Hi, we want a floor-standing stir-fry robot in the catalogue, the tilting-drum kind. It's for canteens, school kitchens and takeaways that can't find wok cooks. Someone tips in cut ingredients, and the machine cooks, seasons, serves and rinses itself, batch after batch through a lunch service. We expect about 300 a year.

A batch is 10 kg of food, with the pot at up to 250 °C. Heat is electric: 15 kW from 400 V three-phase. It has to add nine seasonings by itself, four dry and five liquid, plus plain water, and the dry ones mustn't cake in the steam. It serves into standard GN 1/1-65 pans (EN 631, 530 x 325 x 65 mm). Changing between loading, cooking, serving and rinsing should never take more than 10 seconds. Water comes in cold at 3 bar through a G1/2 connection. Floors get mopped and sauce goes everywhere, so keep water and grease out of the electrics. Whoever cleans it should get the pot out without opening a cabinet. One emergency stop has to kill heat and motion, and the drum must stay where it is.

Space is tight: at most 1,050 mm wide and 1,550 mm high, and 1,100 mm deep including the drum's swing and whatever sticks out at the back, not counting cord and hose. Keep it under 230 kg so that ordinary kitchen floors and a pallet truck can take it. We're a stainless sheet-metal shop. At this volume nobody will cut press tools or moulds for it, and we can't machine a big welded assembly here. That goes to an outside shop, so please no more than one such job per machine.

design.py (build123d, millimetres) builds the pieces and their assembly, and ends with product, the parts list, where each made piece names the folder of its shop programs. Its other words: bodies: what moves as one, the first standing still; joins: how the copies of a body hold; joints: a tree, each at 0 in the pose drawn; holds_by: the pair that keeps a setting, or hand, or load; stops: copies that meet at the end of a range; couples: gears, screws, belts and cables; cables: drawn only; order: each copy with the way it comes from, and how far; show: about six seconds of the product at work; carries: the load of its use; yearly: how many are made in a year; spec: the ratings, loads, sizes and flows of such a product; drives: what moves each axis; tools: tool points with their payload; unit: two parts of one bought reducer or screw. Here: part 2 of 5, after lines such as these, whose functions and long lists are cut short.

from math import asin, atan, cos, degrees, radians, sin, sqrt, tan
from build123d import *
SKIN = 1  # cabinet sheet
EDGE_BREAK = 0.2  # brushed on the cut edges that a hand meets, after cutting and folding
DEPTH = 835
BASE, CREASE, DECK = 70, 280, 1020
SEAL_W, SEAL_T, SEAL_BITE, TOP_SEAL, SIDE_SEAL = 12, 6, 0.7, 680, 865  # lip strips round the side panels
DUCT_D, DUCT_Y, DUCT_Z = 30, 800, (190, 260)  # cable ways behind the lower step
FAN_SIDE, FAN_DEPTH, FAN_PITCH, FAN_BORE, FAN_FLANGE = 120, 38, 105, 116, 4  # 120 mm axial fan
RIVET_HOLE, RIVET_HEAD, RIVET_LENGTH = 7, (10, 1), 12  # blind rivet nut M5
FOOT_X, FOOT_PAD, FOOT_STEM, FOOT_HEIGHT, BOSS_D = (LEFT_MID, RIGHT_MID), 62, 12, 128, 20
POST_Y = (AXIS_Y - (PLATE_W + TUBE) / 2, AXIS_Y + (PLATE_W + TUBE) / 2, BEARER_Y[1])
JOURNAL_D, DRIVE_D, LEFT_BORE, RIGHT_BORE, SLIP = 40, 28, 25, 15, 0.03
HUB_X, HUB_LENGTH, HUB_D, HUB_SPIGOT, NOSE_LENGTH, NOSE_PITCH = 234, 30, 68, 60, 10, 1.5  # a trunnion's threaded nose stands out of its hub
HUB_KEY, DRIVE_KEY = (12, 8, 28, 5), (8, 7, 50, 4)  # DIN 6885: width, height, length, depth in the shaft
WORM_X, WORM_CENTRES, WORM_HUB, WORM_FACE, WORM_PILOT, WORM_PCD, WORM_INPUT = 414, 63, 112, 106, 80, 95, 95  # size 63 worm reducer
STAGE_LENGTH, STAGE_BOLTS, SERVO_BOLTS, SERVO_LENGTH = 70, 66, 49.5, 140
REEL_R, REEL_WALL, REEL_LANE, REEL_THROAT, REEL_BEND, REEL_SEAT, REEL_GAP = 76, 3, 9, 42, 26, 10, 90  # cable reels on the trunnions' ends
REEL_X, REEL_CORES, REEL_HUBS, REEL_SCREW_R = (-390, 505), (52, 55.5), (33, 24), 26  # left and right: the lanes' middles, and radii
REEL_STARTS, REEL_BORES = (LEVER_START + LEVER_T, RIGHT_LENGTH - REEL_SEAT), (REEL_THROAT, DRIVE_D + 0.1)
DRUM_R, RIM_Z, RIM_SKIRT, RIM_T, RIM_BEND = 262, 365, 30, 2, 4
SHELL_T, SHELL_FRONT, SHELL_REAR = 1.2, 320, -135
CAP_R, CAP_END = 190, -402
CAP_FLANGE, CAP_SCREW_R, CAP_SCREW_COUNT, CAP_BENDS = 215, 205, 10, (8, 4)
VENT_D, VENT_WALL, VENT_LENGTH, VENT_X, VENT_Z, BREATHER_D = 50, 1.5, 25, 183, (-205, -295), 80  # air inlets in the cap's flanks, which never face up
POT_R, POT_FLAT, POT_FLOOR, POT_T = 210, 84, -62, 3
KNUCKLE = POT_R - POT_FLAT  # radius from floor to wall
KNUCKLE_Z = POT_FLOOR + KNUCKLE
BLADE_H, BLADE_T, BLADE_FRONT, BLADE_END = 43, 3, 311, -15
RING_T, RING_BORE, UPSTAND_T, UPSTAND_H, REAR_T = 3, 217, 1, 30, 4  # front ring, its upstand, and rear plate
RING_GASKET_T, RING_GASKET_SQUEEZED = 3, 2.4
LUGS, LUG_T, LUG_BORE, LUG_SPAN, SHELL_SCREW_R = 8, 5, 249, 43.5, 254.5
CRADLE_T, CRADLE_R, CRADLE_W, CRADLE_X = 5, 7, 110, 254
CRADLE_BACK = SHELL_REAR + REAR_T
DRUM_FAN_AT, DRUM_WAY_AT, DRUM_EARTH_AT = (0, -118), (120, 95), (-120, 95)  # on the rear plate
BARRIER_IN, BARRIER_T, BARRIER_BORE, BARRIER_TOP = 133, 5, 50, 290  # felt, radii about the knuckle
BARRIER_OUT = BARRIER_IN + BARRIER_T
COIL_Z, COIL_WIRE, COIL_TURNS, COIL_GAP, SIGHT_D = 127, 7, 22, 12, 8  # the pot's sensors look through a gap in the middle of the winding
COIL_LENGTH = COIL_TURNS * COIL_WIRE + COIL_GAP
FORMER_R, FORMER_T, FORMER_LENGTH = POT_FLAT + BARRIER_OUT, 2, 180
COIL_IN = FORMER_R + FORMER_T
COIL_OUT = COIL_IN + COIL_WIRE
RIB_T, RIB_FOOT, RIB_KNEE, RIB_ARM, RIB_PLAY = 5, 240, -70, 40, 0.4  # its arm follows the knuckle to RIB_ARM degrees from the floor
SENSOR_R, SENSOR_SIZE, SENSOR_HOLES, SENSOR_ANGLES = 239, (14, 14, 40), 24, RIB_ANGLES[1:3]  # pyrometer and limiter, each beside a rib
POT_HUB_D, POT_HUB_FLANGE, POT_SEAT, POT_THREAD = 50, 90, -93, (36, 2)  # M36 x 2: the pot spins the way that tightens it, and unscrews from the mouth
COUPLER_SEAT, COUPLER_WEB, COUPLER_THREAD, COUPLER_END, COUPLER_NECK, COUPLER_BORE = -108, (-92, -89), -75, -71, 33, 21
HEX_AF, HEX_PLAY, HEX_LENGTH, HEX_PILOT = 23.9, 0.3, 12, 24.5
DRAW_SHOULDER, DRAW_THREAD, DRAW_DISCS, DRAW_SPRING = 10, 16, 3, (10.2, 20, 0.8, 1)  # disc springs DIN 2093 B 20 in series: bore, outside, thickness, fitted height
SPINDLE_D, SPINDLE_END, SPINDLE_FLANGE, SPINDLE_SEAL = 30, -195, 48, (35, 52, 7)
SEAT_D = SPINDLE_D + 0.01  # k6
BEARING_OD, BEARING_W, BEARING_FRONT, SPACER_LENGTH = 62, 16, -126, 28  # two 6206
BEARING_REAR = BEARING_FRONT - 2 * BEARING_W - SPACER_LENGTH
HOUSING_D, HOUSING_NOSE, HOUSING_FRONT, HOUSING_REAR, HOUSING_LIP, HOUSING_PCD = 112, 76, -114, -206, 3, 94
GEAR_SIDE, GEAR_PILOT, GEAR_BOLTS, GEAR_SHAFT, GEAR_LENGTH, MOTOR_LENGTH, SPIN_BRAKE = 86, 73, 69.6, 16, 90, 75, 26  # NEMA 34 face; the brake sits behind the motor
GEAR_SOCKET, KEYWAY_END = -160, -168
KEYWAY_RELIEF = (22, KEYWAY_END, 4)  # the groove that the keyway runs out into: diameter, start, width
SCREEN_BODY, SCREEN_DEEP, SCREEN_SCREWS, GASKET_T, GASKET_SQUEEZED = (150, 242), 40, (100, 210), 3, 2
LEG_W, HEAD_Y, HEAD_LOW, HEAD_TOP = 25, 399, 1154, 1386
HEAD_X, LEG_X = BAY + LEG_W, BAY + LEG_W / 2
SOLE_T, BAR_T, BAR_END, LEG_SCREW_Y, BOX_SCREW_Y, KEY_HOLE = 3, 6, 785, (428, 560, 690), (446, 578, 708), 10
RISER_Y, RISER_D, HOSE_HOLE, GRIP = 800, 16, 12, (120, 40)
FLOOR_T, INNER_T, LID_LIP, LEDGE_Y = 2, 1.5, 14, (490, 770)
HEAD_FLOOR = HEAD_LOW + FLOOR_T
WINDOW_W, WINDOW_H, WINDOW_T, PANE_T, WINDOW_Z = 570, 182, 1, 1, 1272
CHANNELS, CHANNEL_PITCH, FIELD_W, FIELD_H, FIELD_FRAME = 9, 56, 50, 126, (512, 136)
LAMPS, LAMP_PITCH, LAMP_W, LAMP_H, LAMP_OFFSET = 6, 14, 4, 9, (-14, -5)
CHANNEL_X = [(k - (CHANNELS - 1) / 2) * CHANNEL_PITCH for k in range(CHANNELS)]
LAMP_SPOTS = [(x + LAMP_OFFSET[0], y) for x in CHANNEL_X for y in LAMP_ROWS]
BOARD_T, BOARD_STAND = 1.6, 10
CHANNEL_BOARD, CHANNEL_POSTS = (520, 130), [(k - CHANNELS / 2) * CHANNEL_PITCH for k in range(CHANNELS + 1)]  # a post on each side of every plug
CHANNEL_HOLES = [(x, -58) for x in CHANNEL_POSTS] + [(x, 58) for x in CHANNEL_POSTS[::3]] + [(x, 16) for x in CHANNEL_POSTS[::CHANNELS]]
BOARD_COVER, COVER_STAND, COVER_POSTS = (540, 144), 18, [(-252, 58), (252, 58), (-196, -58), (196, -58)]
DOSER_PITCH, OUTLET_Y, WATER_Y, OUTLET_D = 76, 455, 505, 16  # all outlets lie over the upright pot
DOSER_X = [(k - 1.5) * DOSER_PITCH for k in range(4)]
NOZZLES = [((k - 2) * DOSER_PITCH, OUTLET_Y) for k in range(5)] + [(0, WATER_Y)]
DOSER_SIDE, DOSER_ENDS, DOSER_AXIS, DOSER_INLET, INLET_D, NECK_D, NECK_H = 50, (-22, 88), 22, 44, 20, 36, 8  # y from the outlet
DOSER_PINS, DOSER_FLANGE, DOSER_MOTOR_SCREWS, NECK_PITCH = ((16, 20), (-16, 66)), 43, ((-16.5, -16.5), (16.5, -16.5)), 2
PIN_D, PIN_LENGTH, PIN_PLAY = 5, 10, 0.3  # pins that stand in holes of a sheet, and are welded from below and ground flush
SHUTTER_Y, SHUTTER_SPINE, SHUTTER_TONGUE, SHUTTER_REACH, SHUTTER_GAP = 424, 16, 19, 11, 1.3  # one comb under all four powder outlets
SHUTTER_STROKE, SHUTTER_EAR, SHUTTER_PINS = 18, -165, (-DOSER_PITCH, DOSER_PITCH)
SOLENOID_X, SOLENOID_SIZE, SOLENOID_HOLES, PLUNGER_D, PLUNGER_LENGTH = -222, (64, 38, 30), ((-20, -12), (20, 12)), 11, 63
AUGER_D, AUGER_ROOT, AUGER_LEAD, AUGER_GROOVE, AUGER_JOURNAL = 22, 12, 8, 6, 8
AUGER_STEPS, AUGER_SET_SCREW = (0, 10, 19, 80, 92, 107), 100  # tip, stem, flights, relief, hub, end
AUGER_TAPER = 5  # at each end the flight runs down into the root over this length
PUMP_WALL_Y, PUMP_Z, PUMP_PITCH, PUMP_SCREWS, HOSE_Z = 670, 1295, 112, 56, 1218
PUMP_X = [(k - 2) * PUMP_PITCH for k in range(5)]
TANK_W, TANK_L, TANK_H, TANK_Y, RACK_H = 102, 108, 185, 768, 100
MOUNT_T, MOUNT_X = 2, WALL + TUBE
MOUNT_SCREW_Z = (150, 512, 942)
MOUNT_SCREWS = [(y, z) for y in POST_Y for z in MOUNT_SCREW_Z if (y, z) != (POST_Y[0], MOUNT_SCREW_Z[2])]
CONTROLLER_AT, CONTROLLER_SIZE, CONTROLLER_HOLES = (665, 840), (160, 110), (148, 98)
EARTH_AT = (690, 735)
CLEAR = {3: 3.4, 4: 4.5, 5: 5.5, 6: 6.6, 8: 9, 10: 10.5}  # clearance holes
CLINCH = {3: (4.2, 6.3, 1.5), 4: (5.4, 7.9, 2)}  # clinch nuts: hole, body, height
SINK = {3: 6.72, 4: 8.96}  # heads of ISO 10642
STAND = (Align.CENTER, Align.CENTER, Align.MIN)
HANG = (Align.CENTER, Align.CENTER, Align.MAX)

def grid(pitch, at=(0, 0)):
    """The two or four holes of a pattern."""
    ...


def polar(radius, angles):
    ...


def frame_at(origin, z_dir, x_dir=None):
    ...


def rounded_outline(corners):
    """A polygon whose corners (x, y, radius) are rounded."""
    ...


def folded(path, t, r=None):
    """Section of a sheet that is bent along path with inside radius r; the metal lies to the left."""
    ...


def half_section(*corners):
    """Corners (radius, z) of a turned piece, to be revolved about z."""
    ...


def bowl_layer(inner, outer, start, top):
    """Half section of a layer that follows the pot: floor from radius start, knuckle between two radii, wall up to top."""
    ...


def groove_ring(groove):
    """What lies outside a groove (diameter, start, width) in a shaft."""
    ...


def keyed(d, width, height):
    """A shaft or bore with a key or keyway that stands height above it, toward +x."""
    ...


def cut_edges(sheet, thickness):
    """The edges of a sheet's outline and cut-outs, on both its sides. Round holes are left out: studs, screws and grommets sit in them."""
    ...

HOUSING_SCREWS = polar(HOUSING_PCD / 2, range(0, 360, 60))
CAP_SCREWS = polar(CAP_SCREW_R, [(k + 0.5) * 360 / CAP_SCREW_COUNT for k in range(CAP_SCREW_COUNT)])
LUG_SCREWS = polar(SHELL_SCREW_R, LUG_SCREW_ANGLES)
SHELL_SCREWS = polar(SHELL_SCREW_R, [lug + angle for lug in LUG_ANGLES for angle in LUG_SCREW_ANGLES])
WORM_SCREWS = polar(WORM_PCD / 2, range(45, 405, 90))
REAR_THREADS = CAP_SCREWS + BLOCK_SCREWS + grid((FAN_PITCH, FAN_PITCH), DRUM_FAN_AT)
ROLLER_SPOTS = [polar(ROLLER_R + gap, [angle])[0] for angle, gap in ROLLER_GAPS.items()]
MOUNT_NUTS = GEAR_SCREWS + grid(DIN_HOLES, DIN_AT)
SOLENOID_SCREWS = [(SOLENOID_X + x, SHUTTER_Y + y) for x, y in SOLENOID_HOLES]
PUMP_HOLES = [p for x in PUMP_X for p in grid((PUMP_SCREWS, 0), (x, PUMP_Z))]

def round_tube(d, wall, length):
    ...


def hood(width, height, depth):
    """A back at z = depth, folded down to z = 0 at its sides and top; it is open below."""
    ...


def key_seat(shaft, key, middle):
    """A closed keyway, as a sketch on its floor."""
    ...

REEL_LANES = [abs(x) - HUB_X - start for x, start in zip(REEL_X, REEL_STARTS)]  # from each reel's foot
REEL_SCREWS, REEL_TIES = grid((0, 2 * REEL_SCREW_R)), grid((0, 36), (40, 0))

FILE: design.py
def reel_profiles(hand):
    """Outside and inside, from the foot; and the z of the lane's two walls."""
    core, hub, bore, near, far = REEL_CORES[hand], REEL_HUBS[hand], REEL_BORES[hand], REEL_LANES[hand] - REEL_LANE / 2, REEL_LANES[hand] + REEL_LANE / 2
    outside = [(hub - 0.5, 0), (hub, 0.5), (hub, near - REEL_WALL), (REEL_R, near - REEL_WALL), (REEL_R, far + REEL_WALL)]
    inside = [(bore / 2, 0), (bore / 2, REEL_SEAT), (REEL_THROAT / 2, near - 2), (REEL_THROAT / 2 + 2, near), (core - REEL_WALL, near), (core - REEL_WALL, far + REEL_WALL)]
    return outside, inside, near, far


def cable_reel(hand):
    """The cables leave the trunnion through its throat, are tied in the gap of its core, and wind on that core as the drum tilts."""
    outside, inside, near, far = reel_profiles(hand)
    with BuildPart() as reel:
        revolve(half_section(*outside, *inside[::-1]), Axis.Z)
        extrude(groove_ring((2 * REEL_CORES[hand], near)), amount=REEL_LANE, mode=Mode.SUBTRACT)
        extrude(Pos(0, 0, near) * rounded_outline([(0, 0), *polar(2 * REEL_R, (-REEL_GAP / 2, REEL_GAP / 2))]), amount=far + REEL_WALL, mode=Mode.SUBTRACT)
        with Locations(*REEL_TIES):
            Hole(5 / 2)
    return reel.part


def make_left_reel():
    """Screwed to the stop lever"""
    with BuildPart() as reel:
        add(cable_reel(0))
        with Locations(*REEL_SCREWS):
            Hole(CLEAR[4] / 2)
    return reel.part


def make_right_reel():
    """Held on the trunnion's end by a set screw"""
    with BuildPart() as reel:
        add(cable_reel(1))
        with Locations(Plane.YZ.offset(REEL_HUBS[1]).location * Pos(0, REEL_SEAT / 2)):
            Hole(4 / 2, REEL_HUBS[1])  # M4
    return reel.part


# ---- Drum; these pieces keep the drum's axes
def make_cradle():
    """A U of plate: the spindle in its web, a hub in each arm"""
    with BuildPart() as cradle:
        extrude(Plane.XZ * folded([(-CRADLE_X, 0), (-CRADLE_X, CRADLE_BACK), (CRADLE_X, CRADLE_BACK), (CRADLE_X, 0)], CRADLE_T, CRADLE_R), amount=CRADLE_W / 2, both=True)
        with BuildSketch(Plane.YZ.offset(-CRADLE_X), Plane.YZ.offset(CRADLE_X - CRADLE_T)):
            Circle(CRADLE_W / 2)
        extrude(amount=CRADLE_T)
        with Locations(Plane.YZ):
            Hole(HUB_SPIGOT / 2 + 0.1)
        with BuildSketch(Plane.XY.offset(CRADLE_BACK)):
            Circle(HOUSING_NOSE / 2 + 0.15)
            with Locations(*HOUSING_SCREWS):
                Circle(CLEAR[6] / 2)
        extrude(amount=CRADLE_T, mode=Mode.SUBTRACT)
    return cradle.part


def make_rear_plate():
    """Welded into the shell's rear; it carries the fan, the terminals and the cap"""
    holes = [(HOUSING_NOSE + 0.3, [(0, 0)]), (CLEAR[6], HOUSING_SCREWS), (4, REAR_THREADS), (FAN_BORE, [DRUM_FAN_AT]), (DUCT_D, [DRUM_WAY_AT]), (6, [DRUM_EARTH_AT])]
    with BuildPart() as plate:
        with BuildSketch():
            Circle(DRUM_R - SHELL_T - 0.1)
            for d, places in holes:
                with Locations(*places):
                    Circle(d / 2, mode=Mode.SUBTRACT)
        extrude(amount=REAR_T)
    return plate.part


SHELL_HOLE = HUB_SPIGOT + 0.4


def make_shell():
    with BuildPart() as shell:
        with BuildSketch(Plane.XY.offset(SHELL_REAR)):
            Circle(DRUM_R)
            Circle(DRUM_R - SHELL_T, mode=Mode.SUBTRACT)
        extrude(amount=SHELL_FRONT - SHELL_REAR)
        with Locations(Plane.YZ):
            Hole(SHELL_HOLE / 2)
    return shell.part


def make_front_ring(broken=True):
    """The dark band between shell and rim. It is screwed on, carries the rollers and keeps the coil cartridge in."""
    with BuildPart() as ring:
        with BuildSketch():
            Circle(DRUM_R)
            Circle(RING_BORE, mode=Mode.SUBTRACT)
            with Locations(*ROLLER_SPOTS):
                Circle(10.2 / 2, mode=Mode.SUBTRACT)
        extrude(amount=RING_T)
        if broken:
            chamfer(ring.edges().filter_by(GeomType.CIRCLE).group_by(SortBy.RADIUS)[-1], EDGE_BREAK)
        with Locations(*[(x, y, RING_T) for x, y in SHELL_SCREWS]):
            CounterSinkHole(CLEAR[4] / 2, SINK[4] / 2, RING_T, 90)
    return ring.part


def make_labyrinth_ring():
    """An upstand round the pot, under the rim: what runs on the front ring is shed outward, and the coil's air leaves inside it"""
    return round_tube(2 * (RING_BORE + UPSTAND_T), UPSTAND_T, UPSTAND_H)


def ring_gasket(inner, outer, thickness, screws):
    with BuildPart() as gasket:
        Cylinder(outer, thickness, align=STAND)
        Hole(inner)
        with Locations(*screws):
            Hole(CLEAR[4] / 2)
    return gasket.part


def make_ring_gasket():
    """Silicone of 40 Shore A, drawn before the front ring squeezes it by a fifth"""
    return ring_gasket(LUG_BORE, DRUM_R, RING_GASKET_T, SHELL_SCREWS)


def make_cap_gasket():
    """Closed-cell sponge, drawn before the cap squeezes it by a third"""
    return ring_gasket(CAP_R + CAP_BENDS[1], CAP_FLANGE, GASKET_T, CAP_SCREWS)


def make_shell_lug():
    """An arc inside the shell's mouth that the front ring is screwed to; the coil's ribs lie between these"""
    with BuildPart() as lug:
        with BuildSketch():
            Circle(DRUM_R - SHELL_T - 0.1)
            Circle(LUG_BORE, mode=Mode.SUBTRACT)
            add(rounded_outline([(0, 0), *polar(2 * DRUM_R, (-LUG_SPAN / 2, LUG_SPAN / 2))]), mode=Mode.INTERSECT)
            with Locations(*LUG_SCREWS):
                Circle(4 / 2, mode=Mode.SUBTRACT)  # M4
        extrude(amount=LUG_T)
    return lug.part


CAP_DEPTH = SHELL_REAR - GASKET_SQUEEZED - CAP_END - SKIN


def make_rear_cap():
    """z = 0 is the inside of its closed end."""
    end, lip = CAP_BENDS
    with BuildPart() as cap:
        revolve(half_section((0, 0), (CAP_R - SKIN, 0, end), (CAP_R - SKIN, CAP_DEPTH, lip + SKIN), (CAP_FLANGE, CAP_DEPTH), (CAP_FLANGE, CAP_DEPTH - SKIN),
                             (CAP_R, CAP_DEPTH - SKIN, lip), (CAP_R, -SKIN, end + SKIN), (0, -SKIN)), Axis.Z)
        with Locations(*CAP_SCREWS):
            Hole(CLEAR[4] / 2)
        with Locations(*[Plane.YZ.location * Pos(0, z - CAP_END - SKIN) for z in VENT_Z]):
            Hole(VENT_D / 2)
    return cap.part


def make_vent_collar():
    """Welded into the cap for a breather"""
    return round_tube(VENT_D, VENT_WALL, VENT_LENGTH)


def make_pot():
    with BuildPart() as pot:
        revolve(bowl_layer(KNUCKLE, KNUCKLE + POT_T, 0, RIM_Z - RIM_T), Axis.Z)
    return pot.part


def make_rim():
    """z = 0 is the inside of its face; the skirt rises along +z."""
    with BuildPart() as rim:
        revolve(Plane.XZ * folded([(POT_R, -RIM_T), (DRUM_R, -RIM_T), (DRUM_R, RIM_SKIRT - RIM_T)], RIM_T, RIM_BEND), Axis.Z)
        levels = rim.edges().filter_by(lambda edge: edge.is_closed).group_by(Axis.Z)
        chamfer([levels[0].sort_by(SortBy.RADIUS)[0], *levels[-1]], EDGE_BREAK)  # the mouth, and the end of the skirt
    return rim.part


def make_blade():
    """Follows the pot from near its mouth to just past the middle of its floor."""
    inner, top = POT_R - BLADE_H, POT_FLOOR + BLADE_H
    with BuildPart() as blade:
        extrude(Plane.YZ * rounded_outline([(POT_R, BLADE_FRONT), (inner, BLADE_FRONT, 15), (inner, top, KNUCKLE - BLADE_H), (BLADE_END, top, 30), (BLADE_END, POT_FLOOR), (POT_R, POT_FLOOR, KNUCKLE)]),
                amount=BLADE_T / 2, both=True)
    return blade.part


POT_BACK = POT_FLOOR - POT_T
POT_HUB_OUTSIDE = [(POT_HUB_D / 2 - 1, POT_SEAT), (POT_HUB_D / 2, POT_SEAT + 1), (POT_HUB_D / 2, POT_BACK - 4), (POT_HUB_FLANGE / 2, POT_BACK - 4), (POT_HUB_FLANGE / 2, POT_BACK)]


def make_pot_hub():
    """Welded under the pot, and tapped M36 x 2 for the coupler"""
    r = POT_THREAD[0] / 2
    with BuildPart() as hub:
        revolve(half_section(*POT_HUB_OUTSIDE, (r, POT_BACK), (r, POT_SEAT + 0.5), (r + 0.5, POT_SEAT)), Axis.Z)
    return hub.part


COUPLER_RELIEF, COUPLER_HOLE = (COUPLER_NECK, POT_SEAT, 3.15), DRAW_SHOULDER + 0.5
COUPLER_OUTSIDE = [(COUPLER_NECK / 2 - 2, COUPLER_END), (COUPLER_NECK / 2, COUPLER_END - 2), (COUPLER_NECK / 2, COUPLER_THREAD + 1.5), (POT_THREAD[0] / 2, COUPLER_THREAD), (POT_THREAD[0] / 2, POT_SEAT),
                   (SPINDLE_FLANGE / 2, POT_SEAT), (SPINDLE_FLANGE / 2, COUPLER_SEAT + 0.5), (SPINDLE_FLANGE / 2 - 0.5, COUPLER_SEAT)]


def make_coupler():
    """A stack of disc springs holds it on the spindle's flange with 600 N, loose on the hexagon: the pot can rock, so that only the rollers locate its mouth"""
    low, high = COUPLER_WEB
    inside = [(HEX_PILOT / 2, COUPLER_SEAT), (HEX_PILOT / 2, low), (COUPLER_HOLE / 2, low), (COUPLER_HOLE / 2, high), (COUPLER_BORE / 2, high), (COUPLER_BORE / 2, COUPLER_END)]
    with BuildPart() as coupler:
        revolve(half_section(*COUPLER_OUTSIDE, *inside), Axis.Z)
        extrude(groove_ring(COUPLER_RELIEF), amount=COUPLER_RELIEF[2], mode=Mode.SUBTRACT)
        with BuildSketch(Plane.XY.offset(COUPLER_SEAT)):
            RegularPolygon((HEX_AF + HEX_PLAY) / 2, 6, major_radius=False)
        extrude(amount=HEX_LENGTH + 1, mode=Mode.SUBTRACT)
    return coupler.part


SPINDLE_TIP, SPINDLE_COLLAR, SPINDLE_KEY = COUPLER_SEAT + HEX_LENGTH, COUPLER_SEAT - 4, (5, 2.3)
SPINDLE_OUTSIDE = [(12.5, SPINDLE_TIP), (14, SPINDLE_TIP - 1.5), (14, COUPLER_SEAT), (SPINDLE_FLANGE / 2, COUPLER_SEAT), (SPINDLE_FLANGE / 2, SPINDLE_COLLAR), (SPINDLE_SEAL[0] / 2, SPINDLE_COLLAR),
                   (SPINDLE_SEAL[0] / 2, BEARING_FRONT + 1), (SPINDLE_SEAL[0] / 2 - 0.4, BEARING_FRONT), (SEAT_D / 2, BEARING_FRONT), (SEAT_D / 2, SPINDLE_END + 1), (SEAT_D / 2 - 1, SPINDLE_END)]


def make_spindle():
    """Hexagon and M8 for the coupler, two 30 k6 seats, M30 x 1.5, and a keyed bore for the gearhead"""
    with BuildPart() as spindle:
        revolve(half_section(*SPINDLE_OUTSIDE, (GEAR_SHAFT / 2, SPINDLE_END), (GEAR_SHAFT / 2, GEAR_SOCKET), (0, GEAR_SOCKET), (0, SPINDLE_TIP)), Axis.Z)
        with BuildSketch(Plane.XY.offset(COUPLER_SEAT)):
            Circle(SPINDLE_D)
            RegularPolygon(HEX_AF / 2, 6, major_radius=False, mode=Mode.SUBTRACT)
        extrude(amount=HEX_LENGTH, mode=Mode.SUBTRACT)
        with Locations((0, 0, SPINDLE_TIP)):
            Hole(8 / 2, DRAW_THREAD)
            Hole(6.8 / 2, DRAW_THREAD + 5)
        extrude(Pos(0, 0, SPINDLE_END) * keyed(GEAR_SHAFT, *SPINDLE_KEY), amount=KEYWAY_END - SPINDLE_END, mode=Mode.SUBTRACT)
        with Locations((0, 0, KEYWAY_END)):
            Cylinder(KEYWAY_RELIEF[0] / 2, KEYWAY_RELIEF[2], align=STAND, mode=Mode.SUBTRACT)
    return spindle.part


HOUSING_OUTSIDE = [(HOUSING_NOSE / 2 - 1, HOUSING_FRONT), (HOUSING_NOSE / 2, HOUSING_FRONT - 1), (HOUSING_NOSE / 2, SHELL_REAR), (HOUSING_D / 2 - 1, SHELL_REAR), (HOUSING_D / 2, SHELL_REAR - 1),
                   (HOUSING_D / 2, HOUSING_REAR + 1), (HOUSING_D / 2 - 1, HOUSING_REAR)]
HOUSING_INSIDE = [(GEAR_PILOT / 2 + 0.5, HOUSING_REAR), (GEAR_PILOT / 2, HOUSING_REAR + 0.5), (GEAR_PILOT / 2, HOUSING_REAR + 4), (BEARING_OD / 2 + 1, HOUSING_REAR + 4), (BEARING_OD / 2, HOUSING_REAR + 5),
                  (BEARING_OD / 2, BEARING_FRONT), (SPINDLE_SEAL[1] / 2 + 0.5, BEARING_FRONT), (SPINDLE_SEAL[1] / 2, BEARING_FRONT + 1.5), (SPINDLE_SEAL[1] / 2, HOUSING_FRONT - HOUSING_LIP),
                  (20, HOUSING_FRONT - HOUSING_LIP), (20, HOUSING_FRONT)]
BORE_GROOVE, HOUSING_THREAD = (65, 2.15), 15  # DIN 472 62 x 2; depth of the M6 threads


def make_spindle_housing():
    """Seats for the seal and both bearings, and the gearhead's pilot"""
    with BuildPart() as housing:
        revolve(half_section(*HOUSING_OUTSIDE, *HOUSING_INSIDE), Axis.Z)
        with Locations((0, 0, BEARING_REAR)):
            Cylinder(BORE_GROOVE[0] / 2, BORE_GROOVE[1], align=HANG, mode=Mode.SUBTRACT)
        for face, places in ((Plane.XY.offset(SHELL_REAR), HOUSING_SCREWS), (Plane.XY.offset(HOUSING_REAR).reverse(), grid((GEAR_BOLTS, GEAR_BOLTS)))):
            with Locations(*[face.location * Pos(p) for p in places]):
                Hole(6 / 2, HOUSING_THREAD)
                Hole(5 / 2, HOUSING_THREAD + 3)
    return housing.part


INNER_SPACER, OUTER_SPACER = (SPINDLE_D + 0.1, 38), (54, BEARING_OD - 0.1)


def spacer(bore, outside):
    with BuildPart() as sleeve:
        Cylinder(outside / 2, SPACER_LENGTH, align=STAND)
        Hole(bore / 2)
    return sleeve.part


def make_inner_spacer():
    return spacer(*INNER_SPACER)


def make_outer_spacer():
    return spacer(*OUTER_SPACER)


RIB_HOLES = grid((0, SENSOR_HOLES), (SENSOR_R, COIL_Z))


def make_coil_support():
    """One of eight ribs that stand on the rear plate and hold former and winding in a notch; x and y are the drum's radius and z"""
    back, knee = DRUM_R - SHELL_T - RIB_PLAY, (POT_FLAT + BARRIER_OUT * sin(radians(RIB_ARM)) - 10, RIB_KNEE + 20)
    notch = lambda way: [(FORMER_R - 10, COIL_Z + way * (FORMER_LENGTH / 2 + 2)), (COIL_IN, COIL_Z + way * (FORMER_LENGTH / 2 + 2), 1.5),
                         (COIL_IN, COIL_Z + way * COIL_LENGTH / 2), (COIL_OUT, COIL_Z + way * COIL_LENGTH / 2, 1.5)]
    with BuildPart() as rib:
        with BuildSketch():
            add(rounded_outline([(RIB_FOOT, CRADLE_BACK), (back, CRADLE_BACK), (back, SHELL_FRONT), (LUG_BORE, SHELL_FRONT), (FORMER_R, BARRIER_TOP), (FORMER_R, KNUCKLE_Z),
                                 (knee[0], KNUCKLE_Z), knee, (RIB_FOOT, RIB_KNEE, 10)]))
            with Locations((POT_FLAT, KNUCKLE_Z)):
                Circle(BARRIER_OUT, mode=Mode.SUBTRACT)
            add(rounded_outline(notch(-1) + notch(1)[::-1]), mode=Mode.SUBTRACT)
            with Locations(*RIB_HOLES):
                Circle(CLEAR[3] / 2, mode=Mode.SUBTRACT)
        extrude(amount=RIB_T)
    return rib.part


# ---- Seasoning box
LEG_L = DEPTH - HEAD_Y


def make_support_wall(broken=True):
    """Half of a support: one broad face and one narrow one. Two are welded into a closed box."""
    with BuildPart() as wall:
        extrude(folded([(LEG_W / 2 - SKIN, -LEG_L / 2), (-LEG_W / 2, -LEG_L / 2), (-LEG_W / 2, LEG_L / 2)][::-1], SKIN), amount=HEAD_LOW - DECK, dir=(0, 0, 1))
        if broken:
            chamfer(cut_edges(wall, SKIN), EDGE_BREAK)
    return wall.part


def support_strip(thickness, *holes):
    """Lies inside a support and ends short of the cable way; y is the product's."""
    with BuildPart() as strip:
        with BuildSketch():
            with Locations((0, HEAD_Y + SKIN)):
                RectangleRounded(LEG_W - 2 * SKIN, BAR_END - HEAD_Y - SKIN, 2, align=(Align.CENTER, Align.MIN))
            for d, places in holes:
                with Locations(*[(0, y) for y in places]):
                    Circle(d / 2, mode=Mode.SUBTRACT)
        extrude(amount=thickness)
    return strip.part


def make_support_sole():
    """Screwed down through the deck into the top rail"""
    return support_strip(SOLE_T, (CLEAR[5], LEG_SCREW_Y))


def make_support_bar():
    """M5 for the box, and holes through which the screws of the sole are reached"""
    return support_strip(BAR_T, (5, BOX_SCREW_Y), (KEY_HOLE, LEG_SCREW_Y))


def make_box_shell(broken=True):
    with BuildPart() as shell:
        extrude(folded([(-HEAD_X, LEG_L), (-HEAD_X, 0), (HEAD_X, 0), (HEAD_X, LEG_L)], SKIN), amount=HEAD_TOP - HEAD_LOW, dir=(0, 0, 1))
        with BuildSketch(Plane.XZ):
            with Locations((0, WINDOW_Z - HEAD_LOW)):
                Rectangle(WINDOW_W + 2, WINDOW_H + 2)
        extrude(amount=-SKIN, mode=Mode.SUBTRACT)
        with BuildSketch(Plane.YZ.offset(-HEAD_X)):  # a notch, to get the fingers under the lid
            with Locations((LEG_L / 2, HEAD_TOP - HEAD_LOW)):
                RectangleRounded(GRIP[0], 2 * GRIP[1], 8)
        extrude(amount=SKIN, mode=Mode.SUBTRACT)
        if broken:
            chamfer(cut_edges(shell, SKIN), EDGE_BREAK)
    return shell.part


def make_box_back(broken=True):
    with BuildPart() as back:
        Box(2 * (HEAD_X - SKIN), SKIN, HEAD_TOP - HEAD_LOW, align=(Align.CENTER, Align.MAX, Align.MIN))
        if broken:
            chamfer(cut_edges(back, SKIN), EDGE_BREAK)
    return back.part


def make_box_floor():
    """y is the product's"""
    holes = [(CLEAR[5], [(s * LEG_X, y) for s in (-1, 1) for y in BOX_SCREW_Y]), (RISER_D, grid((2 * LEG_X, 0), (0, RISER_Y))), (CLEAR[10], NOZZLES), (OUTLET_D + 1, [(x, OUTLET_Y) for x in DOSER_X]),
             (PIN_D, [(at + x, OUTLET_Y + y) for at in DOSER_X for x, y in DOSER_PINS] + [(x, SHUTTER_Y) for x in SHUTTER_PINS])]
    with BuildPart() as floor:
        with BuildSketch():
            with Locations((0, HEAD_Y + LEG_L / 2)):
                RectangleRounded(2 * (HEAD_X - SKIN), LEG_L - 2 * SKIN, 2)
            for d, places in holes:
                with Locations(*places):
                    Circle(d / 2, mode=Mode.SUBTRACT)
        extrude(amount=FLOOR_T)
        with Locations(*[Pos(p) * Rot(180, 0, 0) for p in SOLENOID_SCREWS]):  # flush below, where the steam rises
            CounterSinkHole(CLEAR[3] / 2, SINK[3] / 2, FLOOR_T, 90)
    return floor.part


def make_lid(broken=True):
    """A shallow pan that lies flush in the top of the box"""
    x, y, inset = HEAD_X - SKIN - 0.5, LEG_L / 2 - SKIN - 0.5, 2 * SKIN + 0.3
    with BuildPart() as lid:
        extrude(Plane.XZ * folded([(x, -LID_LIP), (x, 0), (-x, 0), (-x, -LID_LIP)], SKIN), amount=y - inset, both=True)
        extrude(Plane.YZ * folded([(y, -LID_LIP), (y, 0), (-y, 0), (-y, -LID_LIP)], SKIN), amount=x - inset, both=True)
        if broken:
            chamfer(cut_edges(lid, SKIN), EDGE_BREAK)
    return lid.part


def make_lid_ledge():
    """One of four angles that the lid rests on"""
    with BuildPart() as ledge:
        extrude(Plane.XZ * folded([(12, 0), (0, 0), (0, -20)], SKIN), amount=30, both=True)
    return ledge.part


def make_window_mask():
    """Backs the window and carries the channel board"""
    with BuildPart() as mask:
        with BuildSketch():
            Rectangle(WINDOW_W + 30, WINDOW_H + 16)
            with Locations(*LAMP_SPOTS):
                Rectangle(LAMP_W + 0.6, LAMP_H + 0.6, mode=Mode.SUBTRACT)
            with Locations(*CHANNEL_HOLES):
                Circle(4.2 / 2, mode=Mode.SUBTRACT)  # clinch standoffs
        extrude(amount=SKIN)
    return mask.part


ENGRAVED = (0.15, 0.3)  # width and depth of a laser line
BORDERS = [(0, *FIELD_FRAME), *[(x, FIELD_W, FIELD_H) for x in CHANNEL_X]]  # round all the scales, and round each


def make_window():
    with BuildPart() as window:
        with BuildSketch():
            Rectangle(WINDOW_W, WINDOW_H)
            with Locations(*LAMP_SPOTS):
                Rectangle(LAMP_W + 1.4, LAMP_H + 0.8, mode=Mode.SUBTRACT)  # room to grow in the heat
        extrude(amount=WINDOW_T)
        with BuildSketch(Plane.XY.offset(WINDOW_T)):
            for x, width, height in BORDERS:
                with Locations((x, 0)):
                    Rectangle(width + ENGRAVED[0], height + ENGRAVED[0])
                    Rectangle(width - ENGRAVED[0], height - ENGRAVED[0], mode=Mode.SUBTRACT)
        extrude(amount=-ENGRAVED[1], mode=Mode.SUBTRACT)
    return window.part


def make_window_pane():
    """Clear and unpierced; it is bonded over the window, so that steam meets one smooth face."""
    with BuildPart() as pane:
        Box(WINDOW_W, WINDOW_H, PANE_T, align=STAND)
    return pane.part


def make_board_cover():
    """Keeps spilt seasoning off the channel board; the leads leave it below"""
    with BuildPart() as cover:
        add(hood(*BOARD_COVER, BOARD_STAND + BOARD_T + COVER_STAND - 0.5))
        with Locations(*COVER_POSTS):
            Hole(CLEAR[3] / 2)
    return cover.part


def make_light_guide():
    """A comb that leads six lamps to the face of the window; x = 0 is the back of the mask, +x is outward."""
    with BuildPart() as guide:
        with BuildSketch():
            Rectangle(3, LAMPS * LAMP_PITCH + 4, align=(Align.MAX, Align.CENTER))
            with Locations((SKIN + WINDOW_T, 0)):
                with GridLocations(0, LAMP_PITCH, 1, LAMPS):
                    Rectangle(WINDOW_T + BOARD_STAND - 2, LAMP_H, align=(Align.MAX, Align.CENTER))
        extrude(amount=LAMP_W / 2, both=True)
    return guide.part


def circuit_board(size, holes):
    with BuildPart() as board:
        with BuildSketch():
            Rectangle(*size)
            with Locations(*holes):
                Circle(3.2 / 2, mode=Mode.SUBTRACT)
        extrude(amount=BOARD_T)
    return board.part


def make_channel_board():
    return circuit_board(CHANNEL_BOARD, CHANNEL_HOLES)


def make_controller_board():
    return circuit_board(CONTROLLER_SIZE, grid(CONTROLLER_HOLES))


AUGER_TIP, DOSER_BORE, DOSER_THREAD = DOSER_ENDS[1] - 1 - AUGER_STEPS[-1], AUGER_D + 0.5, 12


def make_doser_body():
    """Stands on two pins over its outlet, and lifts out with the canister that is screwed into it, M36 x 2"""
    front, rear = DOSER_ENDS
    with BuildPart() as body:
        with Locations((0, front, 0)):
            Box(DOSER_SIDE, rear - front, DOSER_SIDE, align=(Align.CENTER, Align.MIN, Align.MIN))
            Box(DOSER_SIDE, SHUTTER_REACH + 2 - front, SHUTTER_GAP, align=(Align.CENTER, Align.MIN, Align.MIN), mode=Mode.SUBTRACT)
        with Locations(frame_at((0, rear, DOSER_AXIS), (0, 1, 0), (1, 0, 0))):
            Hole(DOSER_BORE / 2, rear - AUGER_TIP - AUGER_STEPS[1] + 0.5)
            Hole(AUGER_JOURNAL / 2)
            with Locations(*DOSER_MOTOR_SCREWS):
                Hole(4 / 2, DOSER_THREAD)
                Hole(3.3 / 2, DOSER_THREAD + 3)
        with Locations((0, DOSER_INLET, DOSER_SIDE)):
            CounterBoreHole(INLET_D / 2, NECK_D / 2, NECK_H + 3, DOSER_SIDE - DOSER_AXIS)
            Hole((NECK_D - NECK_PITCH) / 2, NECK_H + 6)
        with Locations(Plane.XY.reverse()):
            Hole(OUTLET_D / 2, DOSER_AXIS)
        with Locations(*[Pos(p) * Rot(180, 0, 0) for p in DOSER_PINS]):
            Hole((PIN_D + PIN_PLAY) / 2, PIN_LENGTH)
    return body.part


def make_shutter():
    """Its tongues shut the powder outlets against the steam; a solenoid draws it aside by its ear while an auger turns. y = 0 is the middle of its spine"""
    end, axis = DOSER_X[-1] + SHUTTER_TONGUE / 2, SOLENOID_SIZE[2] / 2
    with BuildPart() as shutter:
        extrude(Plane.XZ * folded([(SHUTTER_EAR, axis + 8), (SHUTTER_EAR, 0), (end, 0)], SKIN), amount=SHUTTER_SPINE / 2, both=True)
        with BuildSketch():
            with Locations(*[(x, 0) for x in DOSER_X]):
                Rectangle(SHUTTER_TONGUE, OUTLET_Y + SHUTTER_REACH - SHUTTER_Y, align=(Align.CENTER, Align.MIN))
        extrude(amount=SKIN)
        with BuildSketch():
            with Locations(*[(x + SHUTTER_STROKE / 2, 0) for x in SHUTTER_PINS]):
                SlotOverall(SHUTTER_STROKE + PIN_D, PIN_D + PIN_PLAY)
        extrude(amount=SKIN, mode=Mode.SUBTRACT)
        with Locations(Plane.YZ.location * Pos(0, axis)):
            Hole(CLEAR[4] / 2)
    return shutter.part


AUGER_SHAFT, AUGER_SOCKET = 6, 13


def make_auger():
    """Along z from its tip, with a right-hand square groove. Its ends are coned, so that the flight keeps its thickness where it runs out"""
    tip, stem, start, end, hub, back = AUGER_STEPS
    journal, root, outside = AUGER_JOURNAL / 2 - 0.1, AUGER_ROOT / 2, AUGER_D / 2
    with BuildPart() as turn:
        with BuildSketch(Plane.XZ):
            with Locations((root, 0)):
                Rectangle(outside - root + 1, AUGER_GROOVE, align=(Align.MIN, Align.MIN))
        sweep(path=Edge.make_helix(AUGER_LEAD, AUGER_LEAD, root), is_frenet=True)
    with BuildPart() as auger:
        revolve(half_section((0, tip), (journal - 0.5, tip), (journal, tip + 0.5), (journal, stem), (root, stem), (root, start), (outside, start + AUGER_TAPER), (outside, end - AUGER_TAPER),
                             (root, end), (root, hub), (outside, hub), (outside, back), (0, back)), Axis.Z)
        for z in range(start - 2 * AUGER_LEAD + 1, end, AUGER_LEAD):
            add(turn.part.moved(Pos(0, 0, z)), mode=Mode.SUBTRACT)
        with Locations((0, 0, back)):
            Hole(AUGER_SHAFT / 2, AUGER_SOCKET)
        with Locations(Plane.YZ.offset(outside).location * Pos(0, AUGER_SET_SCREW)):
            Hole(4 / 2, outside)  # M4 set screw, on the flat of the motor's shaft
    return auger.part


NOZZLE_OUTSIDE = [(7.5, -1.5), (8, -1), (8, 0), (5, 0), (5, 11), (4, 12), (3, 12), (3, 21), (2, 25)]
NOZZLE_BORE, NOZZLE_RELIEF, NOZZLE_NECK = 3, (7.8, 0, 2.5), (5, 12, 8)


def make_nozzle():
    """A flange under the floor, M10 through it, and a barbed stem for the hose"""
    with BuildPart() as nozzle:
        revolve(half_section((NOZZLE_BORE / 2, NOZZLE_OUTSIDE[0][1]), *NOZZLE_OUTSIDE, (NOZZLE_BORE / 2, NOZZLE_OUTSIDE[-1][1])), Axis.Z)
        for groove in (NOZZLE_RELIEF, NOZZLE_NECK):
            extrude(groove_ring(groove), amount=groove[2], mode=Mode.SUBTRACT)
    return nozzle.part


PUMP_PORTS = 20  # between a pump's two barbs


def make_pump_wall():
    """The pumps sit on y = 0; z is the product's"""
    with BuildPart() as wall:
        extrude(Plane.YZ * folded([(-20, HEAD_FLOOR), (0, HEAD_FLOOR), (0, PUMP_Z + 45), (-15, PUMP_Z + 45)], INNER_T), amount=2.5 * PUMP_PITCH, both=True)
        with BuildSketch(Plane.XZ):
            with Locations(*[(x, PUMP_Z) for x in PUMP_X]):
                Circle(32 / 2)
            with Locations(*PUMP_HOLES):
                Circle(CLINCH[3][0] / 2)
            with Locations(*[(x + PUMP_PORTS / 2, HOSE_Z) for x in PUMP_X]):
                Circle(HOSE_HOLE / 2)
        extrude(amount=INNER_T, mode=Mode.SUBTRACT)
    return wall.part


def make_tank_rack():
    """A bridge with an opening for each tank"""
    half = 2.5 * PUMP_PITCH + 7
    with BuildPart() as rack:
        extrude(Plane.XZ * folded([(half, 0), (half, RACK_H), (-half, RACK_H), (-half, 0)], INNER_T), amount=TANK_L / 2 + 10, both=True)
        with BuildSketch(Plane.XY.offset(RACK_H)):
            with GridLocations(PUMP_PITCH, 0, len(PUMP_X), 1):
                RectangleRounded(TANK_W + 1, TANK_L + 1, 10)
        extrude(amount=-INNER_T, mode=Mode.SUBTRACT)
    return rack.part

def make_mounting_plate():
    """x and y are the product's y and z; it is cut back round the tilt drive"""
    front, step, rear = POST_Y[0] - 15, POST_Y[1] - 15, POST_Y[2] + 30
    low, middle, high = MOUNT_SCREW_Z[0] - 13, MOUNT_SCREW_Z[1] + 13, MOUNT_SCREW_Z[2] + 13
    holes = [(CLEAR[5], MOUNT_SCREWS), (CLINCH[4][0], MOUNT_NUTS), (4.2, grid(CONTROLLER_HOLES, CONTROLLER_AT)), (6, [EARTH_AT])]
    with BuildPart() as plate:
        with BuildSketch():
            add(rounded_outline([(x, y, 5) for x, y in ((front, low), (rear, low), (rear, high), (step, high), (step, middle), (front, middle))]))
            for d, places in holes:
                with Locations(*places):
                    Circle(d / 2, mode=Mode.SUBTRACT)
        extrude(amount=MOUNT_T)
    return plate.part


# ---- Standard fasteners
CAP_HEADS = {3: (5.5, 2.5), 4: (7, 3), 5: (8.5, 4), 6: (10, 5), 8: (13, 6), 14: (21, 12)}  # ISO 4762: head, key
BUTTON_HEADS = {3: (5.7, 1.65, 2), 4: (7.6, 2.2, 2.5), 5: (9.5, 2.75, 3)}  # ISO 7380: head, height, key


def screw(d, length, head, key):
    tip = min(0.12 * d, 0.6)
    with BuildPart() as part:
        revolve(half_section((0, -length), (d / 2 - tip, -length), (d / 2, tip - length), (d / 2, 0), *head, (0, head[-1][1])), Axis.Z)
        with BuildSketch(Plane.XY.offset(head[-1][1])):
            RegularPolygon(key / 2, 6, major_radius=False)
        extrude(amount=-0.55 * head[-1][1], mode=Mode.SUBTRACT)
    return part.part


def cap_screw(d, length):
    head, key = CAP_HEADS[d]
    return screw(d, length, [(head / 2, 0), (head / 2, 0.9 * d), (0.45 * head, d)], key)


def button_screw(d, length):
    head, high, key = BUTTON_HEADS[d]
    return screw(d, length, [(head / 2, 0), (head / 2, 0.15 * high), (0.45 * head, 0.4 * high), (0.35 * head, 0.75 * high), (0.62 * key, high)], key)


def sunk_screw(d, length):
    """ISO 10642; the top of its head is z = 0."""
    high = (SINK[d] - d) / 2
    with BuildPart() as sunk:
        add(screw(d, length - high, [(SINK[d] / 2, high)], BUTTON_HEADS[d][2]).moved(Pos(0, 0, -high)))
    return sunk.part


def make_thumb_screw():
    """DIN 464 M4 x 12."""
    with BuildPart() as thumb:
        revolve(half_section((0, -12), (1.5, -12), (2, -11.5), (2, 0), (4, 0), (4, 6), (8, 6), (8, 9.5), (0, 9.5)), Axis.Z)
    return thumb.part


def make_draw_screw():
    """ISO 7379 10 x 10, M8; its shoulder seats on z = 0."""
    with BuildPart() as draw:
        thread = [(0, -13), (3.25, -13), (4, -12.25), (4, -2.8), (3.125, -2.8), (3.125, 0)]
        revolve(half_section(*thread, (DRAW_SHOULDER / 2, 0), (DRAW_SHOULDER / 2, DRAW_SHOULDER), (8, DRAW_SHOULDER), (8, DRAW_SHOULDER + 7), (0, DRAW_SHOULDER + 7)), Axis.Z)
        with BuildSketch(Plane.XY.offset(DRAW_SHOULDER + 7)):
            RegularPolygon(5 / 2, 6, major_radius=False)
        extrude(amount=-4.2, mode=Mode.SUBTRACT)
    return draw.part


def make_draw_washer():
    """As fitted; it is 1.35 high when free."""
    bore, outside, t, high = DRAW_SPRING
    with BuildPart() as spring:
        revolve(half_section((outside / 2, 0), (outside / 2, t), (bore / 2, high), (bore / 2, high - t)), Axis.Z)
    return spring.part


def hex_nut(d, flats, high):
    with BuildPart() as nut:
        with BuildSketch():
            RegularPolygon(flats / 2, 6, major_radius=False)
            Circle(d / 2, mode=Mode.SUBTRACT)
        extrude(amount=high)
    return nut.part


def ring(bore, outside, high):
    """A washer, bearing ring or clinch standoff, standing on z = 0."""
    with BuildPart() as part:
        Cylinder(outside / 2, high, align=STAND)
        Hole(bore / 2)
    return part.part


def plain_stud(d, length):
    with BuildPart() as stud:
        Cylinder(d / 2, length, align=STAND)
        chamfer(stud.edges().sort_by(Axis.Z)[-1], 0.5)
    return stud.part


def make_weld_pin():
    """ISO 13918 UT 4 x 8."""
    with BuildPart() as pin:
        revolve(half_section((0, 0), (5.5 / 2, 0), (5.5 / 2, 0.8), (2, 0.8), (2, 7.5), (1.5, 8), (0, 8)), Axis.Z)
    return pin.part


def lip_strip(length):
    """Along x; its foot is stuck on z = 0, and its lip ends on y = 0."""
    with BuildPart() as strip:
        extrude(Plane.YZ * rounded_outline([(0, SEAL_T), (0, SEAL_T - 1.5), (5, 2), (5, 0), (SEAL_W, 0), (SEAL_W, 3), (2, SEAL_T)]), amount=length / 2, both=True)
    return strip.part


def make_cover_standoff():
    with BuildPart() as standoff:
        with BuildSketch():
            RegularPolygon(5.5 / 2, 6, major_radius=False)
        extrude(amount=COVER_STAND)
        Cylinder(3 / 2, 6, align=HANG)
        with Locations((0, 0, COVER_STAND)):
            Hole(3 / 2, 7)
    return standoff.part


def clinch_nut(d):
    hole, body, high = CLINCH[d]
    with BuildPart() as nut:
        revolve(half_section((d / 2, -0.9), (hole / 2, -0.9), (hole / 2, 0), (body / 2, 0), (body / 2, high), (d / 2, high)), Axis.Z)
    return nut.part


RIVET_THREAD = 5.5


def make_rivet_nut():
    """Its head lies on z = 0. It is drawn tight in its hole, without the collar that setting folds behind the wall"""
    body, (head, high), neck = RIVET_HOLE / 2 + 0.04, RIVET_HEAD, RIVET_THREAD - RIVET_LENGTH
    with BuildPart() as nut:
        revolve(half_section((2.8, high), (head / 2, high), (head / 2, 0), (body, 0), (body, -RIVET_LENGTH), (2.5, -RIVET_LENGTH), (2.5, neck), (2.8, neck)), Axis.Z)
    return nut.part


def make_insert_nut():
    """ISO 10511 M4."""
    with BuildPart() as nut:
        add(hex_nut(4, 7, 3.2))
        revolve(half_section((2, 3.2), (3.3, 3.2), (2.8, 5), (2, 5)), Axis.Z)
    return nut.part


def make_knurled_nut():
    """DIN 466 M4."""
    with BuildPart() as nut:
        revolve(half_section((2, 0), (4, 0), (4, 5.2), (8, 5.2), (8, 9.2), (2, 9.2)), Axis.Z)
    return nut.part


def set_screw(length):
    with BuildPart() as grub:
        Cylinder(2, length, align=HANG)
        chamfer(grub.edges().sort_by(Axis.Z)[0], 0.48)
        with BuildSketch():
            RegularPolygon(1, 6, major_radius=False)
        extrude(amount=-2.3, mode=Mode.SUBTRACT)
    return grub.part


def parallel_key(shaft, key):
    with BuildPart() as part:
        extrude(key_seat(shaft, key, 0), amount=key[1])
    return part.part


def circlip(groove, width, thick, gap):
    """DIN 471 or 472: it reaches from the groove's floor by width, outward or (negative) inward."""
    with BuildPart() as clip:
        with BuildSketch():
            Circle(groove / 2 + max(width, 0))
            Circle(groove / 2 + min(width, 0), mode=Mode.SUBTRACT)
            Rectangle(gap, groove, align=(Align.CENTER, Align.MAX), mode=Mode.SUBTRACT)
            with Locations(*polar(groove / 2 + width / 2, (258, 282))):
                Circle(1.25, mode=Mode.SUBTRACT)
        extrude(amount=thick)
    return clip.part


def lip_seal(shaft, bore, width):
    r, h = shaft / 2, (bore - shaft) / 2
    shape = [(1, 0.1), (1, 0.9), (0.93, 1), (0.72, 1), (0.72, 0.28), (0.3, 0.28), (0.3, 0.95), (0.2, 0.95), (0, 0.72), (0.2, 0.28), (0.2, 0), (0.93, 0)]
    with BuildPart() as seal:
        revolve(half_section(*[(r + a * h, b * width) for a, b in shape]), Axis.Z)
    return seal.part


def make_foot():
    with BuildPart() as foot:
        revolve(half_section((0, 0), (FOOT_PAD / 2, 0), (FOOT_PAD / 2, 7), (FOOT_PAD / 2 - 3, 10), (10, 17), (FOOT_STEM / 2, 19), (FOOT_STEM / 2, FOOT_HEIGHT), (0, FOOT_HEIGHT)), Axis.Z)
    return foot.part


GROMMETS = {DUCT_D: (24, 37), RISER_D: (12, 21), HOSE_HOLE: (8, 16)}  # by hole: bore, flange


def make_grommet(hole, panel):
    bore, seat, lip = GROMMETS[hole][0], hole / 2, GROMMETS[hole][1] / 2
    with BuildPart() as grommet:
        revolve(half_section((bore / 2, -2, 0.4), (lip, -2, 0.8), (lip, 0, 0.8), (seat, 0), (seat, panel), (lip, panel, 0.8), (lip, panel + 2, 0.8), (bore / 2, panel + 2, 0.4)), Axis.Z)
    return grommet.part


# ---- Tilt bearings and drive
FLANGE_BEARING_UNIT_A = 130  # side of the flange
FLANGE_BEARING_UNIT_W = 100  # hub diameter at the flange
FLANGE_BEARING_UNIT_E = 102  # bolt spacing
FLANGE_BEARING_UNIT_HOLE = 16  # bolt hole
FLANGE_BEARING_UNIT_G = 16  # flange thickness
FLANGE_BEARING_UNIT_HUB = 36  # height of the housing
FLANGE_BEARING_UNIT_I = 21  # height of the bearing's middle
FLANGE_BEARING_UNIT_BORE = 40  # shaft diameter
FLANGE_BEARING_UNIT_SEAT = 80  # ball seat of the insert
FLANGE_BEARING_UNIT_B = 49.2  # inner ring's length
FLANGE_BEARING_UNIT_SHORT = 19  # inner ring from the middle to its short end
FLANGE_BEARING_UNIT_BO = 21  # insert's outer ring width
FLANGE_BEARING_UNIT_RIM = 51.8  # inner ring's outside
FLANGE_BEARING_UNIT_GRUB = 8  # two grub screws, 120 degrees apart
FLANGE_BEARING_UNIT_KEY = 4  # hexagon key for them
FLANGE_BEARING_UNIT_END = 8  # grub screws from the long end


def make_flange_bearing_unit_housing():
    with BuildPart() as housing:
        with BuildSketch():
            RectangleRounded(FLANGE_BEARING_UNIT_A, FLANGE_BEARING_UNIT_A, (FLANGE_BEARING_UNIT_A - FLANGE_BEARING_UNIT_E) / 2)
        extrude(amount=FLANGE_BEARING_UNIT_G)
        fillet(housing.edges().group_by(Axis.Z)[-1], 1.5)
        with Locations((0, 0, FLANGE_BEARING_UNIT_G)):
            Cone(FLANGE_BEARING_UNIT_W / 2 - 0.5, 0.46 * FLANGE_BEARING_UNIT_W, FLANGE_BEARING_UNIT_HUB - FLANGE_BEARING_UNIT_G, align=(Align.CENTER, Align.CENTER, Align.MIN))
        with Locations(Pos(0, 0, (FLANGE_BEARING_UNIT_G + FLANGE_BEARING_UNIT_HUB) / 2 + 1) * Rot(0, 0, -90) * Rot(0, 90, 0)):  # the grease nipple
            Cylinder(3.5, FLANGE_BEARING_UNIT_W / 2 + 4, align=(Align.CENTER, Align.CENTER, Align.MIN))
            Cylinder(2.2, FLANGE_BEARING_UNIT_W / 2 + 8, align=(Align.CENTER, Align.CENTER, Align.MIN))
        with Locations((0, 0, FLANGE_BEARING_UNIT_I)):
            Sphere(FLANGE_BEARING_UNIT_SEAT / 2 + 0.05, mode=Mode.SUBTRACT)  # the insert swivels in this seat
        with Locations((0, 0, FLANGE_BEARING_UNIT_I / 2)):
            Box(FLANGE_BEARING_UNIT_SEAT + 0.1, FLANGE_BEARING_UNIT_BO + 0.6, FLANGE_BEARING_UNIT_I, mode=Mode.SUBTRACT)  # the insert goes in here, turned on edge
        Cylinder(0.42 * FLANGE_BEARING_UNIT_A, 0.7 * FLANGE_BEARING_UNIT_G, mode=Mode.SUBTRACT)  # the back is hollow
        with GridLocations(FLANGE_BEARING_UNIT_E, FLANGE_BEARING_UNIT_E, 2, 2):
            Cylinder(FLANGE_BEARING_UNIT_HOLE / 2, 3 * FLANGE_BEARING_UNIT_G, mode=Mode.SUBTRACT)
    return housing.part


def make_flange_bearing_unit_outer_ring():
    with BuildPart() as ring:
        Sphere(FLANGE_BEARING_UNIT_SEAT / 2)
        Cylinder(FLANGE_BEARING_UNIT_SEAT, FLANGE_BEARING_UNIT_BO, mode=Mode.INTERSECT)
        Cylinder(FLANGE_BEARING_UNIT_RIM / 2 + 0.05, FLANGE_BEARING_UNIT_BO, mode=Mode.SUBTRACT)
        with Locations((0, 0, -FLANGE_BEARING_UNIT_BO / 2), (0, 0, FLANGE_BEARING_UNIT_BO / 2)):
            Cylinder(0.2 * FLANGE_BEARING_UNIT_RIM + 0.3 * FLANGE_BEARING_UNIT_SEAT, 2.4, mode=Mode.SUBTRACT)  # the seals lie a little deep
    return Pos(0, 0, FLANGE_BEARING_UNIT_I) * ring.part


def make_flange_bearing_unit_inner_ring():
    with BuildPart() as ring:
        Cylinder(FLANGE_BEARING_UNIT_RIM / 2, FLANGE_BEARING_UNIT_B, align=(Align.CENTER, Align.CENTER, Align.MIN))
        chamfer(ring.edges().filter_by(GeomType.CIRCLE), 0.6)
        Cylinder(FLANGE_BEARING_UNIT_BORE / 2, 3 * FLANGE_BEARING_UNIT_B, mode=Mode.SUBTRACT)
        for turn in (-100, 20):
            side = Pos(0, 0, FLANGE_BEARING_UNIT_B - FLANGE_BEARING_UNIT_END) * Rot(0, 0, turn) * Pos(FLANGE_BEARING_UNIT_RIM / 2, 0, 0) * Rot(0, 90, 0)
            with Locations(side):
                Cylinder(FLANGE_BEARING_UNIT_GRUB / 2, 1.6, mode=Mode.SUBTRACT)  # a grub screw, just under the surface
            with BuildSketch(Plane(side)):
                RegularPolygon(FLANGE_BEARING_UNIT_KEY / sqrt(3), 6)
            extrude(amount=-3, mode=Mode.SUBTRACT)
    return Pos(0, 0, FLANGE_BEARING_UNIT_I - FLANGE_BEARING_UNIT_SHORT) * ring.part


def make_worm_case():
    """z is the output axis; the worm lies along y, its input toward -y."""
    with BuildPart() as case:
        with BuildSketch():
            with Locations((15, 0)):
                RectangleRounded(174, 144, 12)
        extrude(amount=WORM_FACE / 2 - 5, both=True)
        Cylinder(55, WORM_FACE)
        Cylinder(WORM_PILOT / 2, WORM_HUB - 1)
        with Locations(frame_at((WORM_CENTRES, -WORM_INPUT, 0), (0, 1, 0), (1, 0, 0))):
            Box(80, 80, 10, align=STAND)
            Cylinder(30, 30, align=STAND)
            Cylinder(25, 3.5, align=STAND, mode=Mode.SUBTRACT)
            Cylinder(12, WORM_INPUT + 60, align=STAND, mode=Mode.SUBTRACT)
            with GridLocations(STAGE_BOLTS, STAGE_BOLTS, 2, 2):
                Cylinder(5 / 2, 10, align=STAND, mode=Mode.SUBTRACT)
        Cylinder(52, 30.2, mode=Mode.SUBTRACT)
        Hole(45.2 / 2)
        with Locations(*[(x, y, -WORM_FACE / 2) for x, y in WORM_SCREWS]):
            Cylinder(8 / 2, 15, align=STAND, mode=Mode.SUBTRACT)
    return case.part


def make_worm_wheel():
    with BuildPart() as wheel:
        Cylinder(45 / 2, WORM_HUB)
        Cylinder(51, 30)
        extrude(keyed(DRIVE_D, DRIVE_KEY[0], DRIVE_KEY[1] - DRIVE_KEY[3] + 0.3), amount=WORM_HUB, both=True, mode=Mode.SUBTRACT)
    return wheel.part


def keyed_sleeve(d, low, high, socket, shaft):
    """An input pinion or worm, with a keyed bore in its lower end."""
    with BuildPart() as sleeve:
        with Locations((0, 0, low)):
            Cylinder(d / 2, high - low, align=STAND)
        extrude(Pos(0, 0, low) * keyed(shaft, 5, 2.2), amount=socket, mode=Mode.SUBTRACT)
    return sleeve.part


def planet_carrier(d, length, shaft, reach):
    """The output of a gearhead whose face is z = 0."""
    with BuildPart() as carrier:
        revolve(half_section((0, -13 - length), (d / 2, -13 - length), (d / 2, -12.1), (10, -12.1), (10, 4), (0, 4)), Axis.Z)
        extrude(Pos(0, 0, 4) * keyed(shaft, 5, 2), amount=reach - 4)
    return carrier.part


def motor_rotor(d, length, tail):
    """The motor's face is z = 0."""
    with BuildPart() as rotor:
        revolve(half_section((0, -tail), (5, -tail), (5, -13 - length), (d / 2, -13 - length), (d / 2, -12.1), (7, -12.1), (7, 4), (0, 4)), Axis.Z)
        extrude(Pos(0, 0, 4) * keyed(14, 5, 2), amount=21)
    return rotor.part


def make_stage_case():
    with BuildPart() as case:
        with BuildSketch():
            RectangleRounded(80, 80, 5)
            with GridLocations(STAGE_BOLTS, STAGE_BOLTS, 2, 2):
                Circle(CLEAR[5] / 2, mode=Mode.SUBTRACT)
        extrude(amount=-8)
        Cylinder(25, 3, align=STAND)
        Cylinder(30, STAGE_LENGTH, align=HANG)
        with BuildSketch(Plane.XY.offset(-STAGE_LENGTH)):
            RectangleRounded(60, 60, 6)
            with GridLocations(SERVO_BOLTS, SERVO_BOLTS, 2, 2):
                Circle(4 / 2, mode=Mode.SUBTRACT)
        extrude(amount=12)
        Hole(20.2 / 2)
        with Locations((0, 0, -12)):
            Cylinder(24, STAGE_LENGTH, align=HANG, mode=Mode.SUBTRACT)
    return case.part
